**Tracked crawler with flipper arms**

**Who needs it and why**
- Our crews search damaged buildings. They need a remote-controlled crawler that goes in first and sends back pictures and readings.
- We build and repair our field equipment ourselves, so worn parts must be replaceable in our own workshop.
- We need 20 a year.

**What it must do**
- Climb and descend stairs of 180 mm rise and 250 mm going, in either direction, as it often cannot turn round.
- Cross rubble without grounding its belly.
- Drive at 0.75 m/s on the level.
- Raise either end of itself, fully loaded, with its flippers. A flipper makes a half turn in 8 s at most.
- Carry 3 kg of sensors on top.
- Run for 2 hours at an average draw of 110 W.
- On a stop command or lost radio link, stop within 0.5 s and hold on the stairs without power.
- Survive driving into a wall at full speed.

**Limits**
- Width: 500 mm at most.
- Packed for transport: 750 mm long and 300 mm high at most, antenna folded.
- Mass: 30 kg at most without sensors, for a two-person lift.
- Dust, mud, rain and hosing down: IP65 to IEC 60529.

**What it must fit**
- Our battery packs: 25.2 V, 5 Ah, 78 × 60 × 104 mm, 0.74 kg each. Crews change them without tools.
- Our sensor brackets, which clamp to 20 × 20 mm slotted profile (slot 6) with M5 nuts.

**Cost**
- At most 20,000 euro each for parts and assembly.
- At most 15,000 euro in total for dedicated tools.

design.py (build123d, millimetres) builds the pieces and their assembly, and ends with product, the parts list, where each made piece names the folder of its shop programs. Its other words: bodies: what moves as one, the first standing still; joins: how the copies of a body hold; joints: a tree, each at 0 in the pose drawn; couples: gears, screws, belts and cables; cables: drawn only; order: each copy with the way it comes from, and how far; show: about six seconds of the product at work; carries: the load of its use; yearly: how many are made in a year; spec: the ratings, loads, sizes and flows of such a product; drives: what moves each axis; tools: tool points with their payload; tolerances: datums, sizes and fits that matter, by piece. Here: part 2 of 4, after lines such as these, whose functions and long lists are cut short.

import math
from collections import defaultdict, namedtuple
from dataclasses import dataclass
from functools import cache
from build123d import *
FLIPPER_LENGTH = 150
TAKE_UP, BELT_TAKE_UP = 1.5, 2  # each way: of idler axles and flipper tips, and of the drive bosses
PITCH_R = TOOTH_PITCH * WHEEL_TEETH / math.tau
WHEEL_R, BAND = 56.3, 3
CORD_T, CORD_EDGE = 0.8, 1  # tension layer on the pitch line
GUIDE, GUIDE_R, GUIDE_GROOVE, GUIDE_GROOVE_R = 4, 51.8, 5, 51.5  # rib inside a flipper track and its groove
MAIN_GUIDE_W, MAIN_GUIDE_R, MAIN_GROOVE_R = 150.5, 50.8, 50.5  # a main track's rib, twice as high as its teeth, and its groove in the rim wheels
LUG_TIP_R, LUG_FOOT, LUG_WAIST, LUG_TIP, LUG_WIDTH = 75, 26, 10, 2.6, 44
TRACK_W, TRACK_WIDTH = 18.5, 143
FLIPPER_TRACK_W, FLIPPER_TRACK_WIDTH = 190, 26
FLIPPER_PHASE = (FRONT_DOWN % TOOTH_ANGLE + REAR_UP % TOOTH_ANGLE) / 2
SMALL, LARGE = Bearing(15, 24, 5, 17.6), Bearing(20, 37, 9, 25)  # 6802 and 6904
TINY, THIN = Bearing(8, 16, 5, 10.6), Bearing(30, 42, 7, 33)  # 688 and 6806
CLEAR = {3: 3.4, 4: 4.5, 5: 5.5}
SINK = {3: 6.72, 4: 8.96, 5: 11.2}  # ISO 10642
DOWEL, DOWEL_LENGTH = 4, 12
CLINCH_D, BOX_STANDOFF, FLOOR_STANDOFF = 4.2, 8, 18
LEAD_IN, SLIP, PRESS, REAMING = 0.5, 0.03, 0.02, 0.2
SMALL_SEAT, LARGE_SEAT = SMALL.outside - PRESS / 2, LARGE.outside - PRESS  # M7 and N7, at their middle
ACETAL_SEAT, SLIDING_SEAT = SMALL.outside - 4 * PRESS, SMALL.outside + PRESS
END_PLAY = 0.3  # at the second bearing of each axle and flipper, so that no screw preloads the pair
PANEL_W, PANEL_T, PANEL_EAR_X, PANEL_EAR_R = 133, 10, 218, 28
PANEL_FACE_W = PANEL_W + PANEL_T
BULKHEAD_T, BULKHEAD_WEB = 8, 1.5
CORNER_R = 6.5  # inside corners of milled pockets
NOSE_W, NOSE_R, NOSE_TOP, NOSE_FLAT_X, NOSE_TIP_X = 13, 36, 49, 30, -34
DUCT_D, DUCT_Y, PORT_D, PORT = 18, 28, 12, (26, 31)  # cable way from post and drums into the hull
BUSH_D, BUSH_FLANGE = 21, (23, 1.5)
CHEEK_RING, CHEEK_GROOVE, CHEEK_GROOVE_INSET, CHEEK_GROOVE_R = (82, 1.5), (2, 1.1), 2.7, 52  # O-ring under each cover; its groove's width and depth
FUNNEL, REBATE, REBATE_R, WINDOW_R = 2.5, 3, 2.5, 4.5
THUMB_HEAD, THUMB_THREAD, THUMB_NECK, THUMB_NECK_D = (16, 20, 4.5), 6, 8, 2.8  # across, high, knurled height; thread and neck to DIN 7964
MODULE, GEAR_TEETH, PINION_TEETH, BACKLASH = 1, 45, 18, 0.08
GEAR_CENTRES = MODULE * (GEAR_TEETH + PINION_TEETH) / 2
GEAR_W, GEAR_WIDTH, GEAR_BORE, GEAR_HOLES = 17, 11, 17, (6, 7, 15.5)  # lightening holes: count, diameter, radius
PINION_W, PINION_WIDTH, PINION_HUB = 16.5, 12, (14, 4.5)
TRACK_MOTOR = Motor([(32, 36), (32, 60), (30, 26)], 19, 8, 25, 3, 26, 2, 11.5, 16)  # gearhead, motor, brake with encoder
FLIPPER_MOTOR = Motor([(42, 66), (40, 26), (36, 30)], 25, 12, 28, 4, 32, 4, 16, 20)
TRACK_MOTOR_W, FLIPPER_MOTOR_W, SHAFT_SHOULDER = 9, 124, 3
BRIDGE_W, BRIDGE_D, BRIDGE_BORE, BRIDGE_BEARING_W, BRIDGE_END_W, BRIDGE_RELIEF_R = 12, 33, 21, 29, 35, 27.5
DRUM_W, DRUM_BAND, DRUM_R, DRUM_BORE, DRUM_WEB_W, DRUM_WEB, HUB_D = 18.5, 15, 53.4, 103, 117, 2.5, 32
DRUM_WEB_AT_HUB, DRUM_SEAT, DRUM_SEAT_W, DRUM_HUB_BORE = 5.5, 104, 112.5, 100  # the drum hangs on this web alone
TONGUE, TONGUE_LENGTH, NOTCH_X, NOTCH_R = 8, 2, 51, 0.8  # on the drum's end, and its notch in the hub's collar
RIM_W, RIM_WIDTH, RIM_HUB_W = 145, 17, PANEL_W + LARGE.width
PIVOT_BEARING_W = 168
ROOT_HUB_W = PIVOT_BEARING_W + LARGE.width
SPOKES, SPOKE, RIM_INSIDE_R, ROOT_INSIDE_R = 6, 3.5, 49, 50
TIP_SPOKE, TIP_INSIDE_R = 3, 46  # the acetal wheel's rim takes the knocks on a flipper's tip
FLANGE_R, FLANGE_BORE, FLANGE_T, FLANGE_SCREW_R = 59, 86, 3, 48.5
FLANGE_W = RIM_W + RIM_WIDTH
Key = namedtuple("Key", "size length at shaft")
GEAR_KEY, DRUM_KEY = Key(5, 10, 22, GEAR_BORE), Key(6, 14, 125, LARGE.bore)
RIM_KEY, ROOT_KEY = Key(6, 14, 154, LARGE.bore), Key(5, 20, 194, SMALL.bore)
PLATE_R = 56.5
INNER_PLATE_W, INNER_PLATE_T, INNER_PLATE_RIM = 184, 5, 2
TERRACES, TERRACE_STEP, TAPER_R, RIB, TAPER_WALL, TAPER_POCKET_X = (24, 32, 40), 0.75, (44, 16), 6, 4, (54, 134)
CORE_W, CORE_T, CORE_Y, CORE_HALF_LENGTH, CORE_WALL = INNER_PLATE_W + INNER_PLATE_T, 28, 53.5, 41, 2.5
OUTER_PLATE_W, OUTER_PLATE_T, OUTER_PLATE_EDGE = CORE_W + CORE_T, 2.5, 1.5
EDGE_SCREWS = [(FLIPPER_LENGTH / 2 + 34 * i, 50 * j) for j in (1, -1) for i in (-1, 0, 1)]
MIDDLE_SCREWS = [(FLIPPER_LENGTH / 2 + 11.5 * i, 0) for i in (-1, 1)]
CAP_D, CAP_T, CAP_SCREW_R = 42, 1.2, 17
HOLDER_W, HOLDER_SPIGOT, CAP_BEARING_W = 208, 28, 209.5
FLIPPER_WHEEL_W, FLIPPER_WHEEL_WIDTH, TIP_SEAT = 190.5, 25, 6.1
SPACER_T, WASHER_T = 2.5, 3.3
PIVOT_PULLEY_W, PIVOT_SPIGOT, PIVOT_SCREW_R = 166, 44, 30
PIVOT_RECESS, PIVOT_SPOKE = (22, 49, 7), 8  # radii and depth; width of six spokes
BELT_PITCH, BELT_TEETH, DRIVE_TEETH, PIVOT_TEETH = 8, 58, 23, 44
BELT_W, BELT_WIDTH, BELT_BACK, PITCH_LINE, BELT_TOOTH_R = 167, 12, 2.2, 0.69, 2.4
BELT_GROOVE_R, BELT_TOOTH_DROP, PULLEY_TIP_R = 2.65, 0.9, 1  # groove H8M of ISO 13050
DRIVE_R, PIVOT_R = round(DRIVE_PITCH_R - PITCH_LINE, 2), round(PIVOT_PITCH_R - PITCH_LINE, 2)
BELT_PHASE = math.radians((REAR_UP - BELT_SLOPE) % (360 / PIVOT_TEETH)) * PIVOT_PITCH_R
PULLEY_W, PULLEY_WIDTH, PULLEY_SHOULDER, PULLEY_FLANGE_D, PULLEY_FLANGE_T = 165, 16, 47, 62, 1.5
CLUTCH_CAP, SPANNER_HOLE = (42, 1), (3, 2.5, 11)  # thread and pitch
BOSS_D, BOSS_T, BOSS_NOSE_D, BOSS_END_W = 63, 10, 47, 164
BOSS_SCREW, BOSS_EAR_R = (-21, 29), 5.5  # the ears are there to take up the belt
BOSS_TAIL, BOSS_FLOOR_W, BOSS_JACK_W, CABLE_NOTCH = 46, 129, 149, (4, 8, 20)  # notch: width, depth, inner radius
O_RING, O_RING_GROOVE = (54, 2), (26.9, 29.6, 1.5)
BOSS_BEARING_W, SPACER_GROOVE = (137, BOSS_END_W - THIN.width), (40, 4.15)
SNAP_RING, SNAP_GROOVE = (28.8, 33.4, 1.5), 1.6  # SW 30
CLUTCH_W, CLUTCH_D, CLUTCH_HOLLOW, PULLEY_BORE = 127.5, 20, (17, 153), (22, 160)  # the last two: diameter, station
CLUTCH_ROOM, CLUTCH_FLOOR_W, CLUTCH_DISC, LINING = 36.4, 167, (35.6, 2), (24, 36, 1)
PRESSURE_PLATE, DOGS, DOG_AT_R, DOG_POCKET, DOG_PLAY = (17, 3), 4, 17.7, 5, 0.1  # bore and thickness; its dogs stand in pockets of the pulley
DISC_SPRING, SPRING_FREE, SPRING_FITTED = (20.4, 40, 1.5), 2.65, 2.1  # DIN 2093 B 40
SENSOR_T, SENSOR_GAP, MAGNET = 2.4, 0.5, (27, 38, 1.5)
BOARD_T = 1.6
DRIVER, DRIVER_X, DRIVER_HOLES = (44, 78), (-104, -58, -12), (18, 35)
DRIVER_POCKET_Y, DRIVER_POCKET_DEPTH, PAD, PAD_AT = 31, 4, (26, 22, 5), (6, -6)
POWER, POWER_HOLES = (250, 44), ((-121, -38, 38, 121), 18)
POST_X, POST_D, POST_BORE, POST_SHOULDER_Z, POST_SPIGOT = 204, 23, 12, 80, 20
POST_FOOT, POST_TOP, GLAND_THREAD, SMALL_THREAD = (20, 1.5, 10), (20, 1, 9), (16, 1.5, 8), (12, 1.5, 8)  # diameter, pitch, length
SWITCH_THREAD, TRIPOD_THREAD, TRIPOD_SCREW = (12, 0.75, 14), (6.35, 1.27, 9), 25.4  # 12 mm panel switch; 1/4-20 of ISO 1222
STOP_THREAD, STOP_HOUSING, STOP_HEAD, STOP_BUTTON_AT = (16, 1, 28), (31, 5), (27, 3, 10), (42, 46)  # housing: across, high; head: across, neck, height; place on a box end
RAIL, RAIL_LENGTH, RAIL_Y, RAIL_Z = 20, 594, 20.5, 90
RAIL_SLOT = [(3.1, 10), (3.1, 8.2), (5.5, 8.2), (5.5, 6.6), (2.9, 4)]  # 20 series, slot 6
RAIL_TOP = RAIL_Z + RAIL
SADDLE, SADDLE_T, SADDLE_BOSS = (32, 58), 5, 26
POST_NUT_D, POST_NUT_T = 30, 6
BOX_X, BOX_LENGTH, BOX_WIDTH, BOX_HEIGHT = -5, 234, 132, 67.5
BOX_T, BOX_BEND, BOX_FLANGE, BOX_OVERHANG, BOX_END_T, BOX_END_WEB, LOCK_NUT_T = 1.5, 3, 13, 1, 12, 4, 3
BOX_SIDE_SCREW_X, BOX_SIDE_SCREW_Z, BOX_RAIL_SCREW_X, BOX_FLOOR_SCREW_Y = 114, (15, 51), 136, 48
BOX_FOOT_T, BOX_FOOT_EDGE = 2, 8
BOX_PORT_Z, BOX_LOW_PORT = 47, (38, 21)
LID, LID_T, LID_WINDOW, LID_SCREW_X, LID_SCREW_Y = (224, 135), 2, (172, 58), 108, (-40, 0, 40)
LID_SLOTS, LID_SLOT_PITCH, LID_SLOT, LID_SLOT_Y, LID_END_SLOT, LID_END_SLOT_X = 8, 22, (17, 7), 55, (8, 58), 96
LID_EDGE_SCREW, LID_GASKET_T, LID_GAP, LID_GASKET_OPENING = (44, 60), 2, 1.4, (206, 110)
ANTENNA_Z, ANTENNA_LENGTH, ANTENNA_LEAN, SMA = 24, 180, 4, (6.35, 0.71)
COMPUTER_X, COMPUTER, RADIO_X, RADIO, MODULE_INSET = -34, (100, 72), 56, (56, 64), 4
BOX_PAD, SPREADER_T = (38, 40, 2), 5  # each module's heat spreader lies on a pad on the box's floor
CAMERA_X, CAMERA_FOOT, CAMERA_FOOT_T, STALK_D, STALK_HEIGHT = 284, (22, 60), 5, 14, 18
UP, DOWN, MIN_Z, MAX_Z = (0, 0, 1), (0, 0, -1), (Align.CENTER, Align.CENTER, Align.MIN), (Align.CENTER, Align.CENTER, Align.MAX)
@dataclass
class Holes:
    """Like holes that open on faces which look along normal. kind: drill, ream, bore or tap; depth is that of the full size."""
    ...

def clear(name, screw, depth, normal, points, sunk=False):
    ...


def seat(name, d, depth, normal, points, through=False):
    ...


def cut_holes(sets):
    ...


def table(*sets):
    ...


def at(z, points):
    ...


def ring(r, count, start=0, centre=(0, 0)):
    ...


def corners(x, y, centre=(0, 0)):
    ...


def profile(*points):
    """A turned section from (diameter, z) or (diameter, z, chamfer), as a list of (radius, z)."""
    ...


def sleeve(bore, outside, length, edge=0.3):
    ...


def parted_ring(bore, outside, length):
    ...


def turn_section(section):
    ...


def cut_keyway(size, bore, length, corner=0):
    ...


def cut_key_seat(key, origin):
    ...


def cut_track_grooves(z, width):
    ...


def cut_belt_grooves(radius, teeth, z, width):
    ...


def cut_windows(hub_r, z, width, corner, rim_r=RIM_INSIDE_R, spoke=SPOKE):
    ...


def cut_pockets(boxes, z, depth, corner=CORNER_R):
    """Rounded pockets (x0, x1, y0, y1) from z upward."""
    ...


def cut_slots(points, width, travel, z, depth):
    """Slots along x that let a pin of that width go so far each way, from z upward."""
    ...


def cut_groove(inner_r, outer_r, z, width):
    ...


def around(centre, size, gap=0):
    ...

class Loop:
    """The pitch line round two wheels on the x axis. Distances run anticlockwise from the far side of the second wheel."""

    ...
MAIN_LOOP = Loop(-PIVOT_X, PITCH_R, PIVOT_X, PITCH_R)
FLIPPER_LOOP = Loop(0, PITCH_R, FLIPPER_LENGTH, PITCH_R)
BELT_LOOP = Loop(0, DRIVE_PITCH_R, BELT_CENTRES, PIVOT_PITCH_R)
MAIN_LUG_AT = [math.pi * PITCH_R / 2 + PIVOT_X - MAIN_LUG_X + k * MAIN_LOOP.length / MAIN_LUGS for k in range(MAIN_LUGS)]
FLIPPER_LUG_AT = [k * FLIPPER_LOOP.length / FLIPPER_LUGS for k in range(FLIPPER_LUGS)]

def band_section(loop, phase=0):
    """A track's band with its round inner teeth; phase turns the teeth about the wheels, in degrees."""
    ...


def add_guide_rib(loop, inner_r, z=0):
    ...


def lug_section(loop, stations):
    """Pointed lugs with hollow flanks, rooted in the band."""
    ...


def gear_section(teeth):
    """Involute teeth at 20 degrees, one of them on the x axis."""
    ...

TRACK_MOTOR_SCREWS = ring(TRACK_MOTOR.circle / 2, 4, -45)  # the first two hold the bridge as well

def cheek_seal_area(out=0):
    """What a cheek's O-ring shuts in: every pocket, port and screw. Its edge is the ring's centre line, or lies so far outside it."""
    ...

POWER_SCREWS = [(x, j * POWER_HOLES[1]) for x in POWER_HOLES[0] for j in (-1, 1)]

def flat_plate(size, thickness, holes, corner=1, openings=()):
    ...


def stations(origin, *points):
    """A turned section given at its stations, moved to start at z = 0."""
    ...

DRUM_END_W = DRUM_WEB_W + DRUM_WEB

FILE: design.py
DRUM_COLLAR_W = DRUM_END_W - TONGUE_LENGTH
DRUM_SECTION = stations(
    DRUM_W, (DRUM_BORE, DRUM_W), (2 * WHEEL_R, DRUM_W, LEAD_IN), (2 * WHEEL_R, DRUM_W + DRUM_BAND), (2 * DRUM_R, DRUM_W + DRUM_BAND),
    (2 * DRUM_R, DRUM_END_W, 0.3), (DRUM_SEAT, DRUM_END_W, 0.3), (DRUM_SEAT, DRUM_SEAT_W - LEAD_IN), (DRUM_BORE, DRUM_SEAT_W - LEAD_IN),
)
DRUM_HUB_SECTION = stations(
    DRUM_SEAT_W, (DRUM_HUB_BORE, DRUM_SEAT_W), (DRUM_SEAT - 2 * SLIP, DRUM_SEAT_W, LEAD_IN), (DRUM_SEAT - 2 * SLIP, DRUM_COLLAR_W), (2 * DRUM_R, DRUM_COLLAR_W), (2 * DRUM_R, DRUM_END_W, 0.3),
    (HUB_D, DRUM_WEB_W + DRUM_WEB_AT_HUB), (HUB_D, PANEL_W - 1, LEAD_IN), (LARGE.land, PANEL_W - 1), (LARGE.land, PANEL_W), (LARGE.bore + SLIP, PANEL_W, LEAD_IN),
    (LARGE.bore + SLIP, DRUM_WEB_W, LEAD_IN), (DRUM_HUB_BORE, DRUM_WEB_W),
)
DRUM_NOTCH = (NOTCH_X, WHEEL_R, -TONGUE / 2 - SLIP, TONGUE / 2 + SLIP)


def make_drum():
    """A tube that carries the track's width, and houses the gears or the other side's gearmotor. Its tongue is in line with a tooth gap"""
    with BuildPart() as drum:
        turn_section(DRUM_SECTION)
        cut_track_grooves(0, DRUM_BAND)
        with BuildSketch(Plane.XY.offset(DRUM_COLLAR_W - DRUM_W)):
            Circle(WHEEL_R)
            Rectangle(PITCH_R, TONGUE, align=(Align.MIN, Align.CENTER), mode=Mode.SUBTRACT)
        extrude(amount=TONGUE_LENGTH, mode=Mode.SUBTRACT)
    return drum.part


def make_drum_hub():
    """Bonded into the drum's end, up to its collar. Notch and keyway are in line, and so bring the drum's teeth in line with the rim wheel's"""
    with BuildPart() as hub:
        turn_section(DRUM_HUB_SECTION)
        cut_pockets([DRUM_NOTCH], DRUM_COLLAR_W - DRUM_SEAT_W, DRUM_WEB_AT_HUB, NOTCH_R)
        cut_keyway(DRUM_KEY.size, LARGE.bore, PANEL_W - DRUM_SEAT_W)
    return hub.part


RIM_SECTION = stations(
    RIM_HUB_W, (LARGE.bore + SLIP, RIM_HUB_W, LEAD_IN), (LARGE.land, RIM_HUB_W), (LARGE.land, RIM_W), (2 * WHEEL_R, RIM_W, LEAD_IN), (2 * WHEEL_R, FLANGE_W, LEAD_IN),
    (HUB_D, FLANGE_W), (HUB_D, FLANGE_W + FLANGE_T, LEAD_IN), (LARGE.land, FLANGE_W + FLANGE_T), (LARGE.land, PIVOT_BEARING_W), (LARGE.bore + SLIP, PIVOT_BEARING_W, LEAD_IN),
)
FLANGE_SCREWS, RIM_GROOVE_W = ring(FLANGE_SCREW_R, SPOKES), MAIN_GUIDE_W - GUIDE_GROOVE / 2
RIM_HOLES = table(Holes("flange screws", "tap", 3, 6, UP, at(FLANGE_W - RIM_HUB_W, FLANGE_SCREWS)))


def make_rim_wheel():
    """Its groove takes the track's side loads both ways, and keeps the track's edge 2.5 off the wheel cover."""
    with BuildPart() as wheel:
        turn_section(RIM_SECTION)
        cut_track_grooves(RIM_W - RIM_HUB_W, RIM_WIDTH)
        cut_groove(MAIN_GROOVE_R, PITCH_R, RIM_GROOVE_W - RIM_HUB_W, GUIDE_GROOVE)
        cut_windows(HUB_D / 2 + 1.5, RIM_W - RIM_HUB_W, RIM_WIDTH, CORNER_R)
        cut_keyway(RIM_KEY.size, LARGE.bore, PIVOT_BEARING_W - RIM_HUB_W)
        cut_holes(RIM_HOLES)
    return wheel.part


FLANGE_HOLES = table(clear("screws", 3, FLANGE_T, UP, at(FLANGE_T, FLANGE_SCREWS), sunk=True))


def make_wheel_flange():
    with BuildPart() as flange:
        with BuildSketch():
            Circle(FLANGE_R)
            Circle(FLANGE_BORE / 2, mode=Mode.SUBTRACT)
        extrude(amount=FLANGE_T)
        cut_holes(FLANGE_HOLES)
    return flange.part


Spur = namedtuple("Spur", "teeth bore width key corner hub")  # the keyway's corners are round, against cracks in the quench
GEAR = Spur(GEAR_TEETH, GEAR_BORE + SLIP, GEAR_WIDTH, GEAR_KEY.size, 0.5, None)
PINION = Spur(PINION_TEETH, TRACK_MOTOR.shaft + SLIP, PINION_WIDTH, TRACK_MOTOR.key, 0.2, PINION_HUB)
GEAR_LIGHTENING = table(Holes("lightening", "drill", GEAR_HOLES[1], GEAR_WIDTH, UP, at(GEAR_WIDTH, ring(GEAR_HOLES[2], GEAR_HOLES[0], 30)), True))


def spur_gear(spur, holes):
    """The teeth stand on z = 0, and the hub follows them."""
    with BuildPart() as gear:
        extrude(gear_section(spur.teeth), spur.width)
        if spur.hub:
            Cylinder(spur.hub[0] / 2, spur.width + spur.hub[1], align=MIN_Z)
        Hole(spur.bore / 2)
        chamfer([edge for edge in gear.edges().filter_by(GeomType.CIRCLE) if edge.is_closed and edge.radius < spur.bore / 2 + 1], 0.3)
        cut_keyway(spur.key, spur.bore, 2 * spur.width, spur.corner)
        cut_holes(holes)
    return gear.part


def make_gear():
    return spur_gear(GEAR, GEAR_LIGHTENING)


def make_pinion():
    return spur_gear(PINION, {})


BRIDGE_SECTION = stations(
    BRIDGE_W, (BRIDGE_BORE, BRIDGE_W, 0.3), (BRIDGE_D - SLIP, BRIDGE_W, 0.3), (BRIDGE_D - SLIP, BRIDGE_END_W, LEAD_IN), (TINY.outside - 3, BRIDGE_END_W),
    (TINY.outside - 3, BRIDGE_BEARING_W + TINY.width), (TINY.outside - PRESS / 2, BRIDGE_BEARING_W + TINY.width), (TINY.outside - PRESS / 2, BRIDGE_BEARING_W, 0.3), (BRIDGE_BORE, BRIDGE_BEARING_W),
)
BRIDGE_HOLES = table(clear("screws", 3, BRIDGE_END_W - BRIDGE_W, UP, at(BRIDGE_END_W - BRIDGE_W, TRACK_MOTOR_SCREWS[:2])))


def make_pinion_bridge():
    """A hood, open toward the gear, with a bearing for the end of the gearmotor's shaft. It takes two thirds of the tooth force"""
    with BuildPart() as bridge:
        turn_section(BRIDGE_SECTION)
        with Locations((-GEAR_CENTRES, 0)):
            Cylinder(BRIDGE_RELIEF_R, BRIDGE_BEARING_W - BRIDGE_W, align=MIN_Z, mode=Mode.SUBTRACT)
        cut_holes(BRIDGE_HOLES)
    return bridge.part


def cord_sleeve(loop, width):
    """Woven aramid, which sets a track's length and width, on a nylon facing that lies on the mould's core and holds it on the pitch line.

    The rubber passes the weave and presses the facing into the teeth, which is drawn running straight
    """
    with BuildPart() as cord:
        with BuildSketch():
            add(loop.face(CORD_T / 2))
            add(loop.face(WHEEL_R - PITCH_R), mode=Mode.SUBTRACT)
        extrude(amount=width / 2 - CORD_EDGE, both=True)
    return cord.part


def make_main_cord():
    return cord_sleeve(MAIN_LOOP, TRACK_WIDTH)


def make_flipper_cord():
    return cord_sleeve(FLIPPER_LOOP, FLIPPER_TRACK_WIDTH)


def make_main_track():
    with BuildPart() as track:
        extrude(band_section(MAIN_LOOP), TRACK_WIDTH / 2, both=True)
        lugs = lug_section(MAIN_LOOP, MAIN_LUG_AT)
        for z in (-TRACK_WIDTH / 2, TRACK_WIDTH / 2 - LUG_WIDTH):
            extrude(Pos(Z=z) * lugs, LUG_WIDTH, dir=UP)
        add_guide_rib(MAIN_LOOP, MAIN_GUIDE_R, MAIN_GUIDE_W - TRACK_W - TRACK_WIDTH / 2)
        add(make_main_cord(), mode=Mode.SUBTRACT)
    return track.part


def make_flipper_track():
    with BuildPart() as track:
        with BuildSketch():
            add(band_section(FLIPPER_LOOP, FLIPPER_PHASE))
            add(lug_section(FLIPPER_LOOP, FLIPPER_LUG_AT))
        extrude(amount=FLIPPER_TRACK_WIDTH / 2, both=True)
        add_guide_rib(FLIPPER_LOOP, GUIDE_R)
        add(make_flipper_cord(), mode=Mode.SUBTRACT)
    return track.part


# ================================================================ flipper
TIP = (FLIPPER_LENGTH, 0)
PIVOT_SCREWS, CAP_SCREWS = ring(PIVOT_SCREW_R, 6), ring(CAP_SCREW_R, 4)
RIM_LEVEL = INNER_PLATE_T - INNER_PLATE_RIM
INNER_FLIPPER_HOLES = table(
    seat("pulley spigot", PIVOT_SPIGOT, INNER_PLATE_T, DOWN, [(0, 0, 0)], True),
    clear("core screws", 3, INNER_PLATE_RIM, DOWN, at(RIM_LEVEL, EDGE_SCREWS)),
    Holes("lightening", "drill", 14, INNER_PLATE_T, DOWN, at(0, ring(33, 6, 30)), True),
    clear("pulley screws", 4, INNER_PLATE_T, UP, at(INNER_PLATE_T, PIVOT_SCREWS), sunk=True),
)


def make_inner_flipper_plate():
    """A thin plate with a tapered, pocketed rib on the side that faces the hull, and steps round the tip."""
    taper = Loop(0, TAPER_R[0], FLIPPER_LENGTH, TAPER_R[1])
    with BuildPart() as plate:
        extrude(FLIPPER_LOOP.face(PLATE_R - PITCH_R).moved(Pos(Z=RIM_LEVEL)), INNER_PLATE_RIM, dir=UP)
        extrude(taper.face(0), RIM_LEVEL, dir=UP)
        for k, r in enumerate(TERRACES, 1):
            with Locations((*TIP, RIM_LEVEL)):
                Cylinder(r, RIM_LEVEL - k * TERRACE_STEP, align=MAX_Z)
        with BuildSketch() as pockets:
            add(taper.face(-TAPER_WALL))
            with Locations((sum(TAPER_POCKET_X) / 2, 0)):
                Rectangle(TAPER_POCKET_X[1] - TAPER_POCKET_X[0], 2 * PLATE_R, mode=Mode.INTERSECT)
                Rectangle(FLIPPER_LENGTH, RIB, mode=Mode.SUBTRACT)
            fillet(pockets.vertices(), WINDOW_R)
        extrude(amount=RIM_LEVEL, mode=Mode.SUBTRACT)
        cut_slots([TIP], CLEAR[5], TAKE_UP, 0, INNER_PLATE_T)
        cut_holes(INNER_FLIPPER_HOLES)
    return plate.part


OUTER_FLIPPER_HOLES = table(
    Holes("cap recess", "bore", CAP_D + 0.4, CAP_T, UP, [(0, 0, OUTER_PLATE_T)]),
    Holes("holder spigot", "bore", HOLDER_SPIGOT, OUTER_PLATE_T - CAP_T, UP, [(0, 0, OUTER_PLATE_T - CAP_T)], True),
    clear("cap screws", 3, OUTER_PLATE_T - CAP_T, UP, at(OUTER_PLATE_T - CAP_T, CAP_SCREWS)),
    clear("core screws", 3, OUTER_PLATE_T, UP, at(OUTER_PLATE_T, EDGE_SCREWS + MIDDLE_SCREWS)),
)


def make_outer_flipper_plate():
    with BuildPart() as plate:
        extrude(FLIPPER_LOOP.face(PLATE_R - PITCH_R), OUTER_PLATE_T, dir=UP)
        fillet(plate.edges().group_by(Axis.Z)[-1], OUTER_PLATE_EDGE)
        cut_slots([TIP], CLEAR[5], TAKE_UP, 0, OUTER_PLATE_T)
        cut_holes(OUTER_FLIPPER_HOLES)
    return plate.part


CORE_HOLES = table(
    Holes("outer plate screws", "tap", 3, 7, UP, at(CORE_T, EDGE_SCREWS + MIDDLE_SCREWS)),
    Holes("inner plate screws", "tap", 3, 7, DOWN, at(0, EDGE_SCREWS)),
)


def make_flipper_core():
    """Spaces the two plates, and backs and guides the track between the wheels"""
    middle, clearance = (FLIPPER_LENGTH / 2, 0), WHEEL_R + TAKE_UP + 1.5
    with BuildPart() as core:
        with BuildSketch() as outline:
            with Locations(middle):
                Rectangle(2 * CORE_HALF_LENGTH, 2 * CORE_Y)
            with Locations((0, 0), TIP):
                Circle(clearance, mode=Mode.SUBTRACT)
            fillet(outline.vertices(), 2)
        extrude(amount=CORE_T)
        with BuildSketch():
            with Locations(middle):
                Rectangle(2 * (middle[0] - EDGE_SCREWS[0][0]), 2 * (GUIDE_GROOVE_R - 2))
                Rectangle(2 * CORE_HALF_LENGTH, 3 * CORE_WALL, mode=Mode.SUBTRACT)
            with Locations((0, 0), TIP):
                Circle(clearance + CORE_WALL, mode=Mode.SUBTRACT)
            with Locations(*EDGE_SCREWS):
                Circle(1.5 + CORE_WALL, mode=Mode.SUBTRACT)
            offset(amount=-WINDOW_R)
            offset(amount=WINDOW_R)
        extrude(amount=CORE_T, mode=Mode.SUBTRACT)
        with Locations(*((middle[0], j * CORE_Y, CORE_T / 2) for j in (-1, 1))):
            Box(FLIPPER_LENGTH, 2 * (CORE_Y - GUIDE_GROOVE_R), GUIDE_GROOVE, mode=Mode.SUBTRACT)
        cut_holes(CORE_HOLES)
    return core.part


PIVOT_PULLEY_SECTION = stations(
    PIVOT_PULLEY_W, (LARGE_SEAT, PIVOT_PULLEY_W, LEAD_IN), (2 * PIVOT_R, PIVOT_PULLEY_W, LEAD_IN), (2 * PIVOT_R, INNER_PLATE_W, LEAD_IN), (PIVOT_SPIGOT - SLIP, INNER_PLATE_W),
    (PIVOT_SPIGOT - SLIP, CORE_W - 2, LEAD_IN), (HUB_D, CORE_W - 2, LEAD_IN), (HUB_D, ROOT_HUB_W), (LARGE_SEAT, ROOT_HUB_W),
)
PIVOT_PULLEY_WIDTH = INNER_PLATE_W - PIVOT_PULLEY_W
PIVOT_PULLEY_HOLES = table(Holes("plate screws", "tap", 4, 8.5, UP, at(PIVOT_PULLEY_WIDTH, PIVOT_SCREWS)))


def make_pivot_pulley():
    with BuildPart() as pulley:
        turn_section(PIVOT_PULLEY_SECTION)
        cut_belt_grooves(PIVOT_R, PIVOT_TEETH, 0, PIVOT_PULLEY_WIDTH)
        cut_groove(*PIVOT_RECESS[:2], 0, PIVOT_RECESS[2])
        cut_windows(PIVOT_SPIGOT / 2 + 1, 0, PIVOT_PULLEY_WIDTH, CORNER_R, PIVOT_RECESS[1], PIVOT_SPOKE)
        cut_holes(PIVOT_PULLEY_HOLES)
    return pulley.part


ROOT_FACE_W, FLIPPER_WHEEL_END_W = CAP_BEARING_W - SPACER_T, FLIPPER_WHEEL_W + FLIPPER_WHEEL_WIDTH
ROOT_SECTION = stations(
    ROOT_HUB_W, (SMALL.bore + SLIP, ROOT_HUB_W, LEAD_IN), (LARGE.land, ROOT_HUB_W, LEAD_IN), (LARGE.land, FLIPPER_WHEEL_W), (2 * WHEEL_R, FLIPPER_WHEEL_W, LEAD_IN),
    (2 * WHEEL_R, FLIPPER_WHEEL_END_W, LEAD_IN), (2 * ROOT_INSIDE_R + 1, FLIPPER_WHEEL_END_W, LEAD_IN), (2 * ROOT_INSIDE_R + 1, ROOT_FACE_W), (SMALL.bore + SLIP, ROOT_FACE_W, 0.3),
)
FLIPPER_HUB_R, FLIPPER_WINDOW_R, GUIDE_GROOVE_Z = 15, 5.5, (FLIPPER_WHEEL_WIDTH - GUIDE_GROOVE) / 2


def make_root_wheel():
    with BuildPart() as wheel:
        turn_section(ROOT_SECTION)
        cut_track_grooves(FLIPPER_WHEEL_W - ROOT_HUB_W, FLIPPER_WHEEL_WIDTH)
        cut_groove(GUIDE_GROOVE_R, PITCH_R, FLIPPER_WHEEL_W - ROOT_HUB_W + GUIDE_GROOVE_Z, GUIDE_GROOVE)
        cut_windows(FLIPPER_HUB_R, FLIPPER_WHEEL_W - ROOT_HUB_W, FLIPPER_WHEEL_WIDTH, FLIPPER_WINDOW_R, ROOT_INSIDE_R)
        cut_keyway(ROOT_KEY.size, SMALL.bore, ROOT_FACE_W - ROOT_HUB_W)
    return wheel.part


TIP_SECTION = profile(
    (ACETAL_SEAT, 0, LEAD_IN), (2 * WHEEL_R, 0, LEAD_IN), (2 * WHEEL_R, FLIPPER_WHEEL_WIDTH, LEAD_IN), (ACETAL_SEAT, FLIPPER_WHEEL_WIDTH, LEAD_IN),
    (ACETAL_SEAT, FLIPPER_WHEEL_WIDTH - TIP_SEAT), (SMALL.outside - 3, FLIPPER_WHEEL_WIDTH - TIP_SEAT), (SMALL.outside - 3, TIP_SEAT), (ACETAL_SEAT, TIP_SEAT),
)


def make_tip_wheel():
    with BuildPart() as wheel:
        turn_section(TIP_SECTION)
        cut_track_grooves(0, FLIPPER_WHEEL_WIDTH)
        cut_groove(GUIDE_GROOVE_R, PITCH_R, GUIDE_GROOVE_Z, GUIDE_GROOVE)
        cut_windows(FLIPPER_HUB_R, 0, FLIPPER_WHEEL_WIDTH, FLIPPER_WINDOW_R, TIP_INSIDE_R, TIP_SPOKE)
    return wheel.part


TIP_AXLE_SECTION = profile((0, 0), (SMALL.land, 0, 0.3), (SMALL.land, SPACER_T), (SMALL.bore, SPACER_T), (SMALL.bore, CORE_T, LEAD_IN), (0, CORE_T))
TIP_AXLE_HOLES = table(Holes("outer screw", "tap", 5, 11, UP, [(0, 0, CORE_T)]), Holes("inner screw", "tap", 5, 8.5, DOWN, [(0, 0, 0)]))
SPACER_SECTION = parted_ring(SMALL.bore + 0.1, SMALL.land, SPACER_T)
WASHER_SECTION = profile((CLEAR[5], 0), (SMALL.land, 0), (SMALL.land, WASHER_T, LEAD_IN), (SINK[5], WASHER_T), (CLEAR[5], WASHER_T - (SINK[5] - CLEAR[5]) / 2))
CAP_W = OUTER_PLATE_W + OUTER_PLATE_T - CAP_T
HOLDER_SECTION = stations(
    HOLDER_W, (SMALL.outside - 3, HOLDER_W), (CAP_D, HOLDER_W, LEAD_IN), (CAP_D, OUTER_PLATE_W, 0.3), (HOLDER_SPIGOT - SLIP, OUTER_PLATE_W), (HOLDER_SPIGOT - SLIP, CAP_W - 0.2, 0.3),
    (SLIDING_SEAT, CAP_W - 0.2, LEAD_IN), (SLIDING_SEAT, CAP_BEARING_W - END_PLAY), (SMALL.outside - 3, CAP_BEARING_W - END_PLAY),
)
HOLDER_HOLES = table(Holes("cap screws", "tap", 3, OUTER_PLATE_W - HOLDER_W, UP, at(OUTER_PLATE_W - HOLDER_W, CAP_SCREWS), True))
CAP_HOLES = table(clear("screws", 3, CAP_T, UP, at(CAP_T, CAP_SCREWS)))


def turned_piece(section, holes=None):
    with BuildPart() as piece:
        turn_section(section)
        cut_holes(holes or {})
    return piece.part


def make_tip_axle():
    return turned_piece(TIP_AXLE_SECTION, TIP_AXLE_HOLES)


def make_bearing_spacer():
    return turned_piece(SPACER_SECTION)


def make_axle_washer():
    return turned_piece(WASHER_SECTION)


def make_bearing_holder():
    return turned_piece(HOLDER_SECTION, HOLDER_HOLES)


def make_hub_cap():
    with BuildPart() as cap:
        Cylinder(CAP_D / 2, CAP_T, align=MIN_Z)
        cut_holes(CAP_HOLES)
    return cap.part


# ================================================================ flipper drive
# The boss lies with x toward the pivot, and z = 0 on the panel's face.
BOSS_BACK, BOSS_FLOOR, BOSS_FRONT, BOSS_JACK = (w - PANEL_FACE_W for w in (FLIPPER_MOTOR_W, BOSS_FLOOR_W, BOSS_END_W, BOSS_JACK_W))
BOSS_EARS = [(BOSS_SCREW[0], j * BOSS_SCREW[1]) for j in (-1, 1)]
BOSS_EAR_X = BOSS_SCREW[0] - BELT_TAKE_UP - CLEAR[5] / 2 - 6
BOSS_HOLES = table(
    seat("bearings", THIN.outside + PRESS / 2, BOSS_FRONT - BOSS_FLOOR, UP, [(0, 0, BOSS_FRONT)]),
    seat("gearmotor pilot", FLIPPER_MOTOR.pilot, BOSS_FLOOR - BOSS_BACK, UP, [(0, 0, BOSS_FLOOR)], True),
    seat("pilot lead-in", FLIPPER_MOTOR.pilot, LEAD_IN, DOWN, [(0, 0, BOSS_BACK)]),
    clear("gearmotor screws", 4, BOSS_FLOOR - BOSS_BACK, UP, at(BOSS_FLOOR, ring(FLIPPER_MOTOR.circle / 2, 4, 45)), sunk=True),
    Holes("jack screws", "tap", 4, BOSS_SCREW[0] - BELT_TAKE_UP - BOSS_EAR_X, (-1, 0, 0), at(BOSS_JACK, [(BOSS_EAR_X, y) for _, y in BOSS_EARS]), True),
    Holes("spacer screw", "tap", 4, (BOSS_D - THIN.outside) / 2 + 0.5, (-1, 0, 0), [(-BOSS_D / 2, 0, BOSS_JACK)], True),
)


def make_drive_boss():
    with BuildPart() as boss:
        with BuildSketch():
            Circle(BOSS_D / 2)
            with Locations(*(((BOSS_EAR_X + x + BOSS_EAR_R + BELT_TAKE_UP) / 2, y) for x, y in BOSS_EARS)):
                SlotOverall(BOSS_SCREW[0] + BOSS_EAR_R + BELT_TAKE_UP - BOSS_EAR_X, 2 * BOSS_EAR_R)
            offset(amount=3.5)
            offset(amount=-3.5)
        extrude(amount=BOSS_T)
        Cylinder(BOSS_NOSE_D / 2, BOSS_FRONT, align=MIN_Z)
        Cylinder(BOSS_TAIL / 2 - SLIP, -BOSS_BACK, align=MAX_Z)
        chamfer(boss.faces().sort_by(Axis.Z)[0].edges(), 0.3)
        cut_groove(*O_RING_GROOVE[:2], 0, O_RING_GROOVE[2])
        cut_slots(BOSS_EARS, CLEAR[5], BELT_TAKE_UP, 0, BOSS_T)
        width, depth, inside = CABLE_NOTCH
        cut_slots([(-inside - width, 0)], width, width / 2, BOSS_BACK, depth)
        cut_holes(BOSS_HOLES)
    return boss.part


BOSS_SPACER_W = BOSS_BEARING_W[0] + THIN.width
BOSS_SPACER_SECTION, SPACER_GROOVE_Z = parted_ring(THIN.outside - 4, THIN.outside - 0.1, BOSS_BEARING_W[1] - BOSS_SPACER_W), BOSS_JACK_W - BOSS_SPACER_W - SPACER_GROOVE[1] / 2


def make_boss_spacer():
    """Lies between the pulley's two bearings; a screw in its groove keeps them in the boss"""
    with BuildPart() as spacer:
        turn_section(BOSS_SPACER_SECTION)
        cut_groove(SPACER_GROOVE[0] / 2, THIN.outside / 2, SPACER_GROOVE_Z, SPACER_GROOVE[1])
    return spacer.part


CLUTCH_BORE, CLUTCH_KEY_CORNER, CLUTCH_ROOT = FLIPPER_MOTOR.shaft + SLIP, 0.3, 1
CLUTCH_DISC_W = CLUTCH_FLOOR_W + LINING[2]
CLUTCH_END_W = CLUTCH_DISC_W + CLUTCH_DISC[1]
PRESSURE_PLATE_W = CLUTCH_END_W + LINING[2]
DISC_SPRING_W = PRESSURE_PLATE_W + PRESSURE_PLATE[1]
CLUTCH_CAP_W = DISC_SPRING_W + SPRING_FITTED

def clutch_section(stock=0):
    """stock is left on the bore and on both faces of the disc, for grinding."""
    bore, back, front = CLUTCH_BORE - 2 * stock, CLUTCH_DISC_W - stock, CLUTCH_END_W + stock
    return stations(
        CLUTCH_W, (bore, CLUTCH_W, LEAD_IN), (CLUTCH_D, CLUTCH_W, LEAD_IN), (CLUTCH_D, back, CLUTCH_ROOT), (CLUTCH_DISC[0], back), (CLUTCH_DISC[0], front),
        (CLUTCH_HOLLOW[0], front), (*CLUTCH_HOLLOW, CLUTCH_ROOT), (bore, CLUTCH_HOLLOW[1]),
    )


def make_clutch_hub():
    """Slides on the gearmotor's key, and its disc lies between the two linings"""
    with BuildPart() as hub:
        turn_section(clutch_section())
        cut_keyway(FLIPPER_MOTOR.key, CLUTCH_BORE, CLUTCH_END_W - CLUTCH_W, CLUTCH_KEY_CORNER)
    return hub.part


def make_pressure_plate():
    """Turns with the pulley, so that spring and cap carry no torque"""
    with BuildPart() as plate:
        with BuildSketch():
            Circle(CLUTCH_ROOM / 2 - 2 * DOG_PLAY)
            with PolarLocations(DOG_AT_R, DOGS):
                Circle(DOG_POCKET / 2 - DOG_PLAY)
            Circle(PRESSURE_PLATE[0] / 2, mode=Mode.SUBTRACT)
        extrude(amount=PRESSURE_PLATE[1])
    return plate.part


MAGNET_W, SNAP_RING_W = BOSS_FLOOR_W + SENSOR_T + SENSOR_GAP, BOSS_BEARING_W[0] - SNAP_RING[2]
PULLEY_END_W, PULLEY_TEETH_WIDTH, FLANGE_SEAT = PULLEY_W + PULLEY_WIDTH, PULLEY_WIDTH - 2 * PULLEY_FLANGE_T, PULLEY_SHOULDER + 4 * PRESS
CLUTCH_CAP_T, CLUTCH_CAP_CORE, PULLEY_THREAD_W = PULLEY_END_W - CLUTCH_CAP_W, CLUTCH_CAP[0] - CLUTCH_CAP[1], DISC_SPRING_W + 1.2 * CLUTCH_CAP[1]
CLUTCH_CAP_SECTION = profile((0, 0), (CLUTCH_CAP[0], 0, LEAD_IN), (CLUTCH_CAP[0], CLUTCH_CAP_T, LEAD_IN), (0, CLUTCH_CAP_T))
CLUTCH_CAP_HOLES = table(Holes("pin spanner", "drill", *SPANNER_HOLE[:2], UP, at(CLUTCH_CAP_T, ring(SPANNER_HOLE[2], 2))))
PULLEY_FLANGE_SECTION = parted_ring(PULLEY_SHOULDER, PULLEY_FLANGE_D, PULLEY_FLANGE_T)


def pulley_section(threaded=True):
    mouth = [(CLUTCH_CAP[0], PULLEY_END_W), (CLUTCH_CAP[0], PULLEY_THREAD_W), (CLUTCH_CAP_CORE, PULLEY_THREAD_W)] if threaded else [(CLUTCH_CAP_CORE, PULLEY_END_W, LEAD_IN)]
    return stations(
        PULLEY_W, (PULLEY_BORE[0], MAGNET_W, LEAD_IN), (MAGNET[0] - SLIP, MAGNET_W, 0.3), (MAGNET[0] - SLIP, MAGNET_W + MAGNET[2]), (THIN.bore + PRESS / 2, MAGNET_W + MAGNET[2], LEAD_IN),
        (THIN.bore + PRESS / 2, BOSS_END_W), (THIN.land, BOSS_END_W), (THIN.land, PULLEY_W), (FLANGE_SEAT, PULLEY_W, 0.3), (FLANGE_SEAT, PULLEY_W + PULLEY_FLANGE_T),
        (2 * DRIVE_R, PULLEY_W + PULLEY_FLANGE_T), (2 * DRIVE_R, PULLEY_END_W - PULLEY_FLANGE_T), (FLANGE_SEAT, PULLEY_END_W - PULLEY_FLANGE_T), (FLANGE_SEAT, PULLEY_END_W, 0.3), *mouth,
        (CLUTCH_CAP_CORE, DISC_SPRING_W), (CLUTCH_ROOM, DISC_SPRING_W, 0.3), (CLUTCH_ROOM, CLUTCH_FLOOR_W), (CLUTCH_D + 0.2, CLUTCH_FLOOR_W, LEAD_IN), (CLUTCH_D + 0.2, PULLEY_BORE[1]), PULLEY_BORE,
    )


def make_drive_pulley():
    """Its head houses the clutch. Its hub runs in the boss's two bearings, which take all of the belt's pull, and a snap ring holds it there."""
    with BuildPart() as pulley:
        turn_section(pulley_section())
        cut_groove(SNAP_RING[0] / 2, THIN.land / 2, BOSS_BEARING_W[0] - SNAP_GROOVE - PULLEY_W, SNAP_GROOVE)
        cut_belt_grooves(DRIVE_R, DRIVE_TEETH, PULLEY_FLANGE_T, PULLEY_TEETH_WIDTH)
        with Locations((0, 0, CLUTCH_END_W - PULLEY_W)), PolarLocations(DOG_AT_R, DOGS):
            Cylinder(DOG_POCKET / 2, DISC_SPRING_W - CLUTCH_END_W, align=MIN_Z, mode=Mode.SUBTRACT)
    return pulley.part


def make_clutch_cap():
    """Sets the disc spring, from outside and with the belt in place. Thread lock keeps it set and seals it."""
    return turned_piece(CLUTCH_CAP_SECTION, CLUTCH_CAP_HOLES)


def make_pulley_flange():
    return turned_piece(PULLEY_FLANGE_SECTION)


# ================================================================ boards
DRIVER_BOARD_HOLES = table(Holes("screws", "drill", 3.2, BOARD_T, UP, at(BOARD_T, corners(*DRIVER_HOLES)), True))
POWER_BOARD_HOLES = table(Holes("screws", "drill", 3.2, BOARD_T, UP, at(BOARD_T, POWER_SCREWS), True))


def make_driver_board():
    return flat_plate(DRIVER, BOARD_T, DRIVER_BOARD_HOLES)


def make_power_board():
    return flat_plate(POWER, BOARD_T, POWER_BOARD_HOLES)


# ================================================================ rail, box and cameras
POST_HEIGHT, POST_RELIEF = RAIL_TOP + POST_NUT_T - NOSE_TOP, (POST_FOOT[0] - 2.3, 2.5)
POST_FLATS = (21, 12, 12)  # across, long, height of their middle
POST_SECTION = profile(
    (POST_BORE, -POST_FOOT[2], LEAD_IN), (POST_FOOT[0], -POST_FOOT[2], 1), (POST_FOOT[0], 0), (POST_D, 0, 0.3), (POST_D, POST_SHOULDER_Z - NOSE_TOP, 0.3),
    (POST_SPIGOT, POST_SHOULDER_Z - NOSE_TOP), (POST_SPIGOT, POST_HEIGHT, 0.7), (POST_BORE, POST_HEIGHT),
)
POST_HOLES = table(Holes("socket", "tap", GLAND_THREAD[0], GLAND_THREAD[2] + 2.5, UP, [(0, 0, POST_HEIGHT)], pitch=GLAND_THREAD[1]))
POST_NUT_SECTION = sleeve(POST_TOP[0], POST_NUT_D, POST_NUT_T, LEAD_IN)
POST_NUT_HOLES = table(*(Holes(f"{name} hook spanner", "drill", 3, 2.5, (i, 0, 0), [(i * POST_NUT_D / 2, 0, POST_NUT_T / 2)]) for name, i in (("near", -1), ("far", 1))))


def make_post():
    with BuildPart() as post:
        turn_section(POST_SECTION)
        cut_groove(POST_RELIEF[0] / 2, POST_FOOT[0] / 2, -POST_RELIEF[1], POST_RELIEF[1])
        with Locations(*((i * (POST_FLATS[0] + POST_D) / 2, 0, POST_FLATS[2]) for i in (-1, 1))):
            Box(POST_D, POST_D, POST_FLATS[1], mode=Mode.SUBTRACT)
        cut_holes(POST_HOLES)
    return post.part


def make_post_nut():
    return turned_piece(POST_NUT_SECTION, POST_NUT_HOLES)


RAIL_SCREWS = [(0, -RAIL_Y), (0, RAIL_Y)]
SADDLE_HEIGHT = RAIL_Z - POST_SHOULDER_Z
SADDLE_HOLES = table(
    seat("post", POST_SPIGOT + 0.1, SADDLE_HEIGHT, DOWN, [(0, 0, -SADDLE_HEIGHT)], True),
    clear("rail screws", 5, SADDLE_T, DOWN, at(-SADDLE_T, RAIL_SCREWS), sunk=True),
)


def make_saddle():
    with BuildPart() as saddle:
        with BuildSketch():
            RectangleRounded(*SADDLE, 12)
        extrude(amount=-SADDLE_T)
        Cylinder(SADDLE_BOSS / 2, SADDLE_HEIGHT, align=MAX_Z)
        cut_holes(SADDLE_HOLES)
    return saddle.part


RAIL_SIDE = [*RAIL_SLOT, *((-x, y) for x, y in reversed(RAIL_SLOT)), (-9.5, 10), (-10, 9.5)]
RAIL_OUTLINE = [(x * c - y * s, x * s + y * c) for c, s in ((1, 0), (0, 1), (-1, 0), (0, -1)) for x, y in RAIL_SIDE]
RAIL_CORE = 4.2


def make_rail():
    with BuildPart() as rail:
        with BuildSketch(Plane.YZ):
            Polygon(*RAIL_OUTLINE, align=None)
            Circle(RAIL_CORE / 2, mode=Mode.SUBTRACT)
        extrude(amount=RAIL_LENGTH / 2, both=True)
    return rail.part


def module_screws(size, x=0):
    return corners(size[0] / 2 - MODULE_INSET, size[1] / 2 - MODULE_INSET, (x, 0))


BOX_END_X, SHELL_WIDTH, FLANGE_Y = (BOX_LENGTH - BOX_END_T) / 2, BOX_WIDTH + 2 * BOX_T, BOX_WIDTH / 2 + BOX_T - BOX_FLANGE
LID_EDGE_SCREWS = corners(*LID_EDGE_SCREW)
LID_SCREWS = [(i * LID_SCREW_X, y) for i in (-1, 1) for y in LID_SCREW_Y] + LID_EDGE_SCREWS
SHELL_HOLES = table(
    clear("end screws", 3, BOX_T, DOWN, at(0, corners(BOX_END_X, BOX_FLOOR_SCREW_Y))),
    *(clear(f"{side} screws", 3, BOX_T, (0, j, 0), [(i * BOX_SIDE_SCREW_X, j * SHELL_WIDTH / 2, z) for i in (-1, 1) for z in BOX_SIDE_SCREW_Z]) for side, j in (("left", -1), ("right", 1))),
    Holes("RP-SMA bulkhead", "drill", 6.5, BOX_T, (0, -1, 0), [(0, -SHELL_WIDTH / 2, ANTENNA_Z)], True),
    Holes("standoffs", "drill", CLINCH_D, BOX_T, UP, at(BOX_T, module_screws(COMPUTER, COMPUTER_X) + module_screws(RADIO, RADIO_X)), True),
    Holes("lid nuts", "drill", CLINCH_D, BOX_T, UP, at(BOX_HEIGHT, LID_EDGE_SCREWS), True),
)
# A box end lies with x across the box, y up from the rail and z pointing out of the box.
BOX_SMALL_PORTS = [(-BOX_LOW_PORT[0], BOX_PORT_Z), (-BOX_LOW_PORT[0], BOX_LOW_PORT[1]), BOX_LOW_PORT]
BOX_TONGUE_X = FLANGE_Y - 0.05  # a film of sealant off each flange
BOX_END_HOLES = table(
    Holes("main port", "tap", GLAND_THREAD[0], BOX_END_WEB, UP, [(0, BOX_PORT_Z, BOX_END_T)], True, pitch=GLAND_THREAD[1]),
    Holes("small ports", "drill", SMALL_THREAD[0] + 0.2, BOX_END_WEB, UP, at(BOX_END_T, BOX_SMALL_PORTS), True),
    Holes("stop button", "drill", STOP_THREAD[0] + 0.2, BOX_END_WEB, UP, at(BOX_END_T, [STOP_BUTTON_AT]), True),
    Holes("lid screws", "tap", 3, 5.5, (0, 1, 0), [(x, BOX_HEIGHT, LID_SCREW_X - BOX_LENGTH / 2 + BOX_END_T) for x in LID_SCREW_Y]),
    Holes("floor screws", "tap", 3, 5.5, (0, -1, 0), [(i * BOX_FLOOR_SCREW_Y, BOX_T, BOX_END_T / 2) for i in (-1, 1)]),
    *(Holes(f"{name} side screws", "tap", 3, 5.5, (i, 0, 0), [(i * BOX_WIDTH / 2, y, BOX_SIDE_SCREW_X - BOX_LENGTH / 2 + BOX_END_T) for y in BOX_SIDE_SCREW_Z]) for name, i in (("near", -1), ("far", 1))),
)
BOX_END_POCKET = (-BOX_WIDTH / 2 + 8.5, BOX_WIDTH / 2 - 8.5, BOX_T + 8.5, BOX_HEIGHT - 8.5)
LID_HOLES = table(clear("screws", 3, LID_T, UP, at(LID_T, LID_SCREWS)))
PANE_HOLES = table(Holes("screws", "drill", 4, LID_T, UP, LID_HOLES["screws"].points, True))  # room for the pane to grow in the sun


def make_box_shell():
    """Floor and sides in one sheet, with a flange under each long edge of the lid. It sheds the modules' heat."""
    with BuildPart() as shell:
        with BuildSketch(Plane.YZ):
            with Locations((0, BOX_HEIGHT / 2)):
                RectangleRounded(SHELL_WIDTH, BOX_HEIGHT, BOX_BEND)
                RectangleRounded(BOX_WIDTH, BOX_HEIGHT - 2 * BOX_T, BOX_BEND - BOX_T, mode=Mode.SUBTRACT)
                Rectangle(2 * FLANGE_Y, BOX_HEIGHT, align=(Align.CENTER, Align.MIN), mode=Mode.SUBTRACT)
        extrude(amount=BOX_LENGTH / 2 + BOX_OVERHANG, both=True)
        cut_holes(SHELL_HOLES)
    return shell.part


def make_box_end():
    """Its tongue fills the width between the shell's flanges and is level with them, so that the lid's gasket has an unbroken seat."""
    with BuildPart() as end:
        with BuildSketch(), Locations((0, BOX_HEIGHT / 2)):
            RectangleRounded(BOX_WIDTH, BOX_HEIGHT - 2 * BOX_T, BOX_BEND - BOX_T + 0.2)
            Rectangle(2 * BOX_TONGUE_X, BOX_HEIGHT / 2, align=(Align.CENTER, Align.MIN))
        extrude(amount=BOX_END_T)
        cut_pockets([BOX_END_POCKET], 0, BOX_END_T - BOX_END_WEB)
        cut_holes(BOX_END_HOLES)
    return end.part


BOX_FOOT_HOLES = table(
    clear("rail screws", 5, BOX_FOOT_T, UP, at(BOX_FOOT_T, [(BOX_RAIL_SCREW_X, y) for _, y in RAIL_SCREWS])),
    clear("end screws", 3, BOX_FOOT_T, DOWN, at(0, [(BOX_END_X, j * BOX_FLOOR_SCREW_Y) for j in (-1, 1)])),
)


def make_box_foot():
    """Lies under one end of the box, and is screwed to the rails outside it."""
    with BuildPart() as foot:
        with BuildSketch():
            Polygon((BOX_END_X, -BOX_FLOOR_SCREW_Y), (BOX_RAIL_SCREW_X, -RAIL_Y), (BOX_RAIL_SCREW_X, RAIL_Y), (BOX_END_X, BOX_FLOOR_SCREW_Y), align=None)
            offset(amount=BOX_FOOT_EDGE)
        extrude(amount=BOX_FOOT_T)
        cut_holes(BOX_FOOT_HOLES)
    return foot.part


def make_lid_gasket():
    return flat_plate(LID, LID_GASKET_T, LID_HOLES, 2, [around((0, 0), LID_GASKET_OPENING)])


def make_lid_pane():
    return flat_plate(LID, LID_T, PANE_HOLES, 2)


def make_lid_frame():
    with BuildPart() as frame:
        with BuildSketch():
            RectangleRounded(*LID, 2)
            RectangleRounded(*LID_WINDOW, 3, mode=Mode.SUBTRACT)
            with GridLocations(LID_SLOT_PITCH, 2 * LID_SLOT_Y, LID_SLOTS, 2):
                RectangleRounded(*LID_SLOT, 2, mode=Mode.SUBTRACT)
            with GridLocations(2 * LID_END_SLOT_X, 0, 2, 1):
                RectangleRounded(*LID_END_SLOT, 2, mode=Mode.SUBTRACT)
        extrude(amount=LID_T)
        cut_holes(LID_HOLES)
    return frame.part


CAMERA_FOOT_HOLES = table(
    clear("rail screws", 5, CAMERA_FOOT_T, UP, at(CAMERA_FOOT_T, RAIL_SCREWS)),
    Holes("camera screw", "drill", 6.8, STALK_HEIGHT, UP, [(0, 0, STALK_HEIGHT)], True),
)


def make_camera_foot():
    with BuildPart() as foot:
        with BuildSketch():
            RectangleRounded(*CAMERA_FOOT, 4)
        extrude(amount=CAMERA_FOOT_T)
        Cylinder(STALK_D / 2, STALK_HEIGHT, align=MIN_Z)
        cut_holes(CAMERA_FOOT_HOLES)
    return foot.part


# ================================================================ bought parts
SCREW_HEADS = {  # across, high, key
    "ISO4762": {3: (5.5, 3, 2.5), 5: (8.5, 5, 4)},
    "ISO7380": {3: (5.7, 1.65, 2), 4: (7.6, 2.2, 2.5), 5: (9.5, 2.75, 3)},
    "ISO10642": {3: (SINK[3], 0, 2), 4: (SINK[4], 0, 2.5), 5: (SINK[5], 0, 3)},
    "ISO4026": {4: (4, 0, 2), 5: (5, 0, 2.5)},
    "ASME B18.3": {TRIPOD_THREAD[0]: (9.5, 6.35, 4.76)},
}


@cache
def make_screw(standard, d, length):
    head, height, key = SCREW_HEADS[standard][d]
    top = {
        "ISO7380": [(d, 0), (head, 0), (head, 0.15 * height), (0.9 * head, 0.4 * height), (0.7 * head, 0.75 * height), (0.45 * head, height)],
        "ISO10642": [(d, (d - head) / 2), (head, 0)],
        "ISO4026": [(d, 0)],
    }.get(standard, [(d, 0), (head, 0), (head, height, 0.1 * d)])
    with BuildPart() as screw:
        turn_section(profile((0, -length), (d, -length, 0.12 * d), *top, (0, height)))
        with BuildSketch(Plane.XY.offset(height)):
            RegularPolygon(key / 2, 6, major_radius=False)
        extrude(amount=-0.35 * d, mode=Mode.SUBTRACT)
    return screw.part


def make_camera_screw():
    return make_screw("ASME B18.3", TRIPOD_THREAD[0], TRIPOD_SCREW)


def make_thumb_screw():
    """Captive, and tall enough for its head to stand outside the track's edge."""
    (head, height, knurl), tip = THUMB_HEAD, -THUMB_NECK - THUMB_THREAD
    shank = [(0, tip), (4, tip, 0.5), (4, -THUMB_NECK), (THUMB_NECK_D, -THUMB_NECK), (THUMB_NECK_D, 0)]
    return turned_piece(profile(*shank, (8, 0), (8, height - knurl), (head, height - knurl, 0.4), (head, height, 0.6), (0, height)))


def make_dowel():
    return turned_piece(profile((0, 0), (DOWEL, 0, 0.4), (DOWEL, DOWEL_LENGTH, 0.4), (0, DOWEL_LENGTH)))


def make_standoff(length):
    """Self-clinching, hardened; its head and undercut are left out"""
    with BuildPart() as standoff:
        Cylinder(CLINCH_D / 2, length, align=MIN_Z)
        Hole(1.5)
    return standoff.part


def make_clinch_nut():
    return turned_piece(profile((3, -0.9), (CLINCH_D, -0.9), (CLINCH_D, 0), (6.3, 0), (6.3, 1.5), (3, 1.5)))


BLIND_NUT_THREAD = 6


def make_blind_nut():
    """Self-clinching, and closed at its end; its knurl and undercut are left out"""
    return turned_piece(profile((3, -0.9), (CLINCH_D, -0.9), (CLINCH_D, 0), (6.3, 0), (6.3, 1.5), (4.2, 1.5), (4.2, 8.5, 0.5), (0, 8.5), (0, BLIND_NUT_THREAD), (3, BLIND_NUT_THREAD)))


def make_flat_ring(bore, outside, thickness):
    with BuildPart() as flat_ring:
        Cylinder(outside / 2, thickness, align=MIN_Z)
        Hole(bore / 2)
    return flat_ring.part


@cache
def make_key(size, length):
    with BuildPart() as key:
        with BuildSketch():
            SlotOverall(length, size)
        extrude(amount=size)
    return key.part


@cache
def make_bearing_ring(bearing, outer):
    """Balls and seals are drawn as part of the outer ring"""
    wall, width, play = bearing.outside - bearing.bore, bearing.width, 0.04 * outer
    land, race, own = bearing.bore + 0.32 * wall + 2 * play, bearing.bore + 0.26 * wall + 2 * play, bearing.outside if outer else bearing.bore
    low, high = 0.3 * width - play, 0.7 * width + play
    return turned_piece(profile((own, 0, 0.3), (land, 0), (land, low), (race, low), (race, high), (land, high), (land, width), (own, width, 0.3)))


def motor_holes(motor):
    return table(Holes("face", "tap", motor.screw, 2.25 * motor.screw, UP, at(0, ring(motor.circle / 2, 4, 45)), True))


def make_gearmotor(motor):
    """Planetary gearhead, motor, and brake with encoder, behind the mounting face at z = 0."""
    points, z = [(motor.shaft + 6.1, -10), (motor.shaft + 6.1, -6.9), (motor.shaft + 2.1, -6.9), (motor.shaft + 2.1, 2), (motor.pilot - SLIP, 2, 0.3), (motor.pilot - SLIP, 0)], 0
    for d, length in motor.sections:
        points += [(d, z, 0.4), (d, z - length, 0.4), (d - 3, z - length), (d - 3, z - length - 0.5)]
        z -= length + 0.5
    return turned_piece(profile(*points[:-2], (0, z + 0.5), (0, -10)), motor_holes(motor))


def motor_key(motor):
    return Key(motor.key, motor.key_length, motor.key_at, motor.shaft)


def make_motor_shaft(motor):
    with BuildPart() as shaft:
        inside = [(0, -9.95), (motor.shaft + 6, -9.95), (motor.shaft + 6, -6.95), (motor.shaft + 2, -6.95)]
        turn_section(profile(*inside, (motor.shaft + 2, SHAFT_SHOULDER), (motor.shaft, SHAFT_SHOULDER), (motor.shaft, motor.shaft_length, 0.4), (0, motor.shaft_length)))
        cut_key_seat(motor_key(motor), 0)
    return shaft.part


def make_flipper_belt():
    with BuildPart() as belt:
        with BuildSketch():
            add(BELT_LOOP.face(BELT_BACK - PITCH_LINE))
            add(BELT_LOOP.face(-PITCH_LINE), mode=Mode.SUBTRACT)
            with Locations(*(BELT_LOOP.point(BELT_PHASE + k * BELT_LOOP.length / BELT_TEETH, -PITCH_LINE - BELT_TOOTH_DROP) for k in range(BELT_TEETH))):
                Circle(BELT_TOOTH_R)
        extrude(amount=BELT_WIDTH / 2, both=True)
    return belt.part


def make_o_ring():
    with BuildPart() as o_ring:
        Torus(sum(O_RING) / 2, O_RING[1] / 2)
    return o_ring.part


def make_cheek_o_ring():
    path = cheek_seal_area().face().outer_wire()
    with BuildPart() as o_ring:
        with BuildSketch(Plane(path @ 0, z_dir=path % 0)):
            Circle(CHEEK_RING[1] / 2)
        sweep(path=path)
    return o_ring.part


def make_snap_ring():
    with BuildPart() as snap_ring:
        turn_section(sleeve(*SNAP_RING, 0.1))
        Box(SNAP_RING[1], 3, SNAP_RING[2], align=(Align.MIN, Align.CENTER, Align.MIN), mode=Mode.SUBTRACT)
    return snap_ring.part


def make_disc_spring():
    """Drawn as the cap squeezes it."""
    bore, outside, thickness = DISC_SPRING
    return turned_piece(profile((bore, 0), (bore + 1, 0), (outside, SPRING_FITTED - thickness), (outside, SPRING_FITTED), (outside - 1, SPRING_FITTED), (bore, thickness)))


def make_magnet_ring():
    return turned_piece(sleeve(*MAGNET, 0.1))


def make_angle_sensor():
    """The boss's bore centres it, and the inner bearing stops on its rim, which sets the gap to the magnet ring."""
    outside, rim, bore, height = THIN.outside - SLIP, MAGNET[1] + 1.5, PULLEY_BORE[0] + 1, BOSS_BEARING_W[0] - BOSS_FLOOR_W
    return turned_piece(profile((bore, 0), (outside, 0, 0.3), (outside, height), (rim, height), (rim, SENSOR_T), (bore, SENSOR_T)))


def make_cable_bush():
    flange, thickness = BUSH_FLANGE
    return turned_piece(profile((DUCT_D, -thickness, 0.5), (flange, -thickness, 0.3), (flange, 0), (BUSH_D - 0.1, 0), (BUSH_D - 0.1, BULKHEAD_T, 0.5), (DUCT_D, BULKHEAD_T)))


def make_thermal_pad():
    return flat_plate(PAD[:2], PAD[2], {})


def make_box_pad():
    return flat_plate(BOX_PAD[:2], BOX_PAD[2], {})
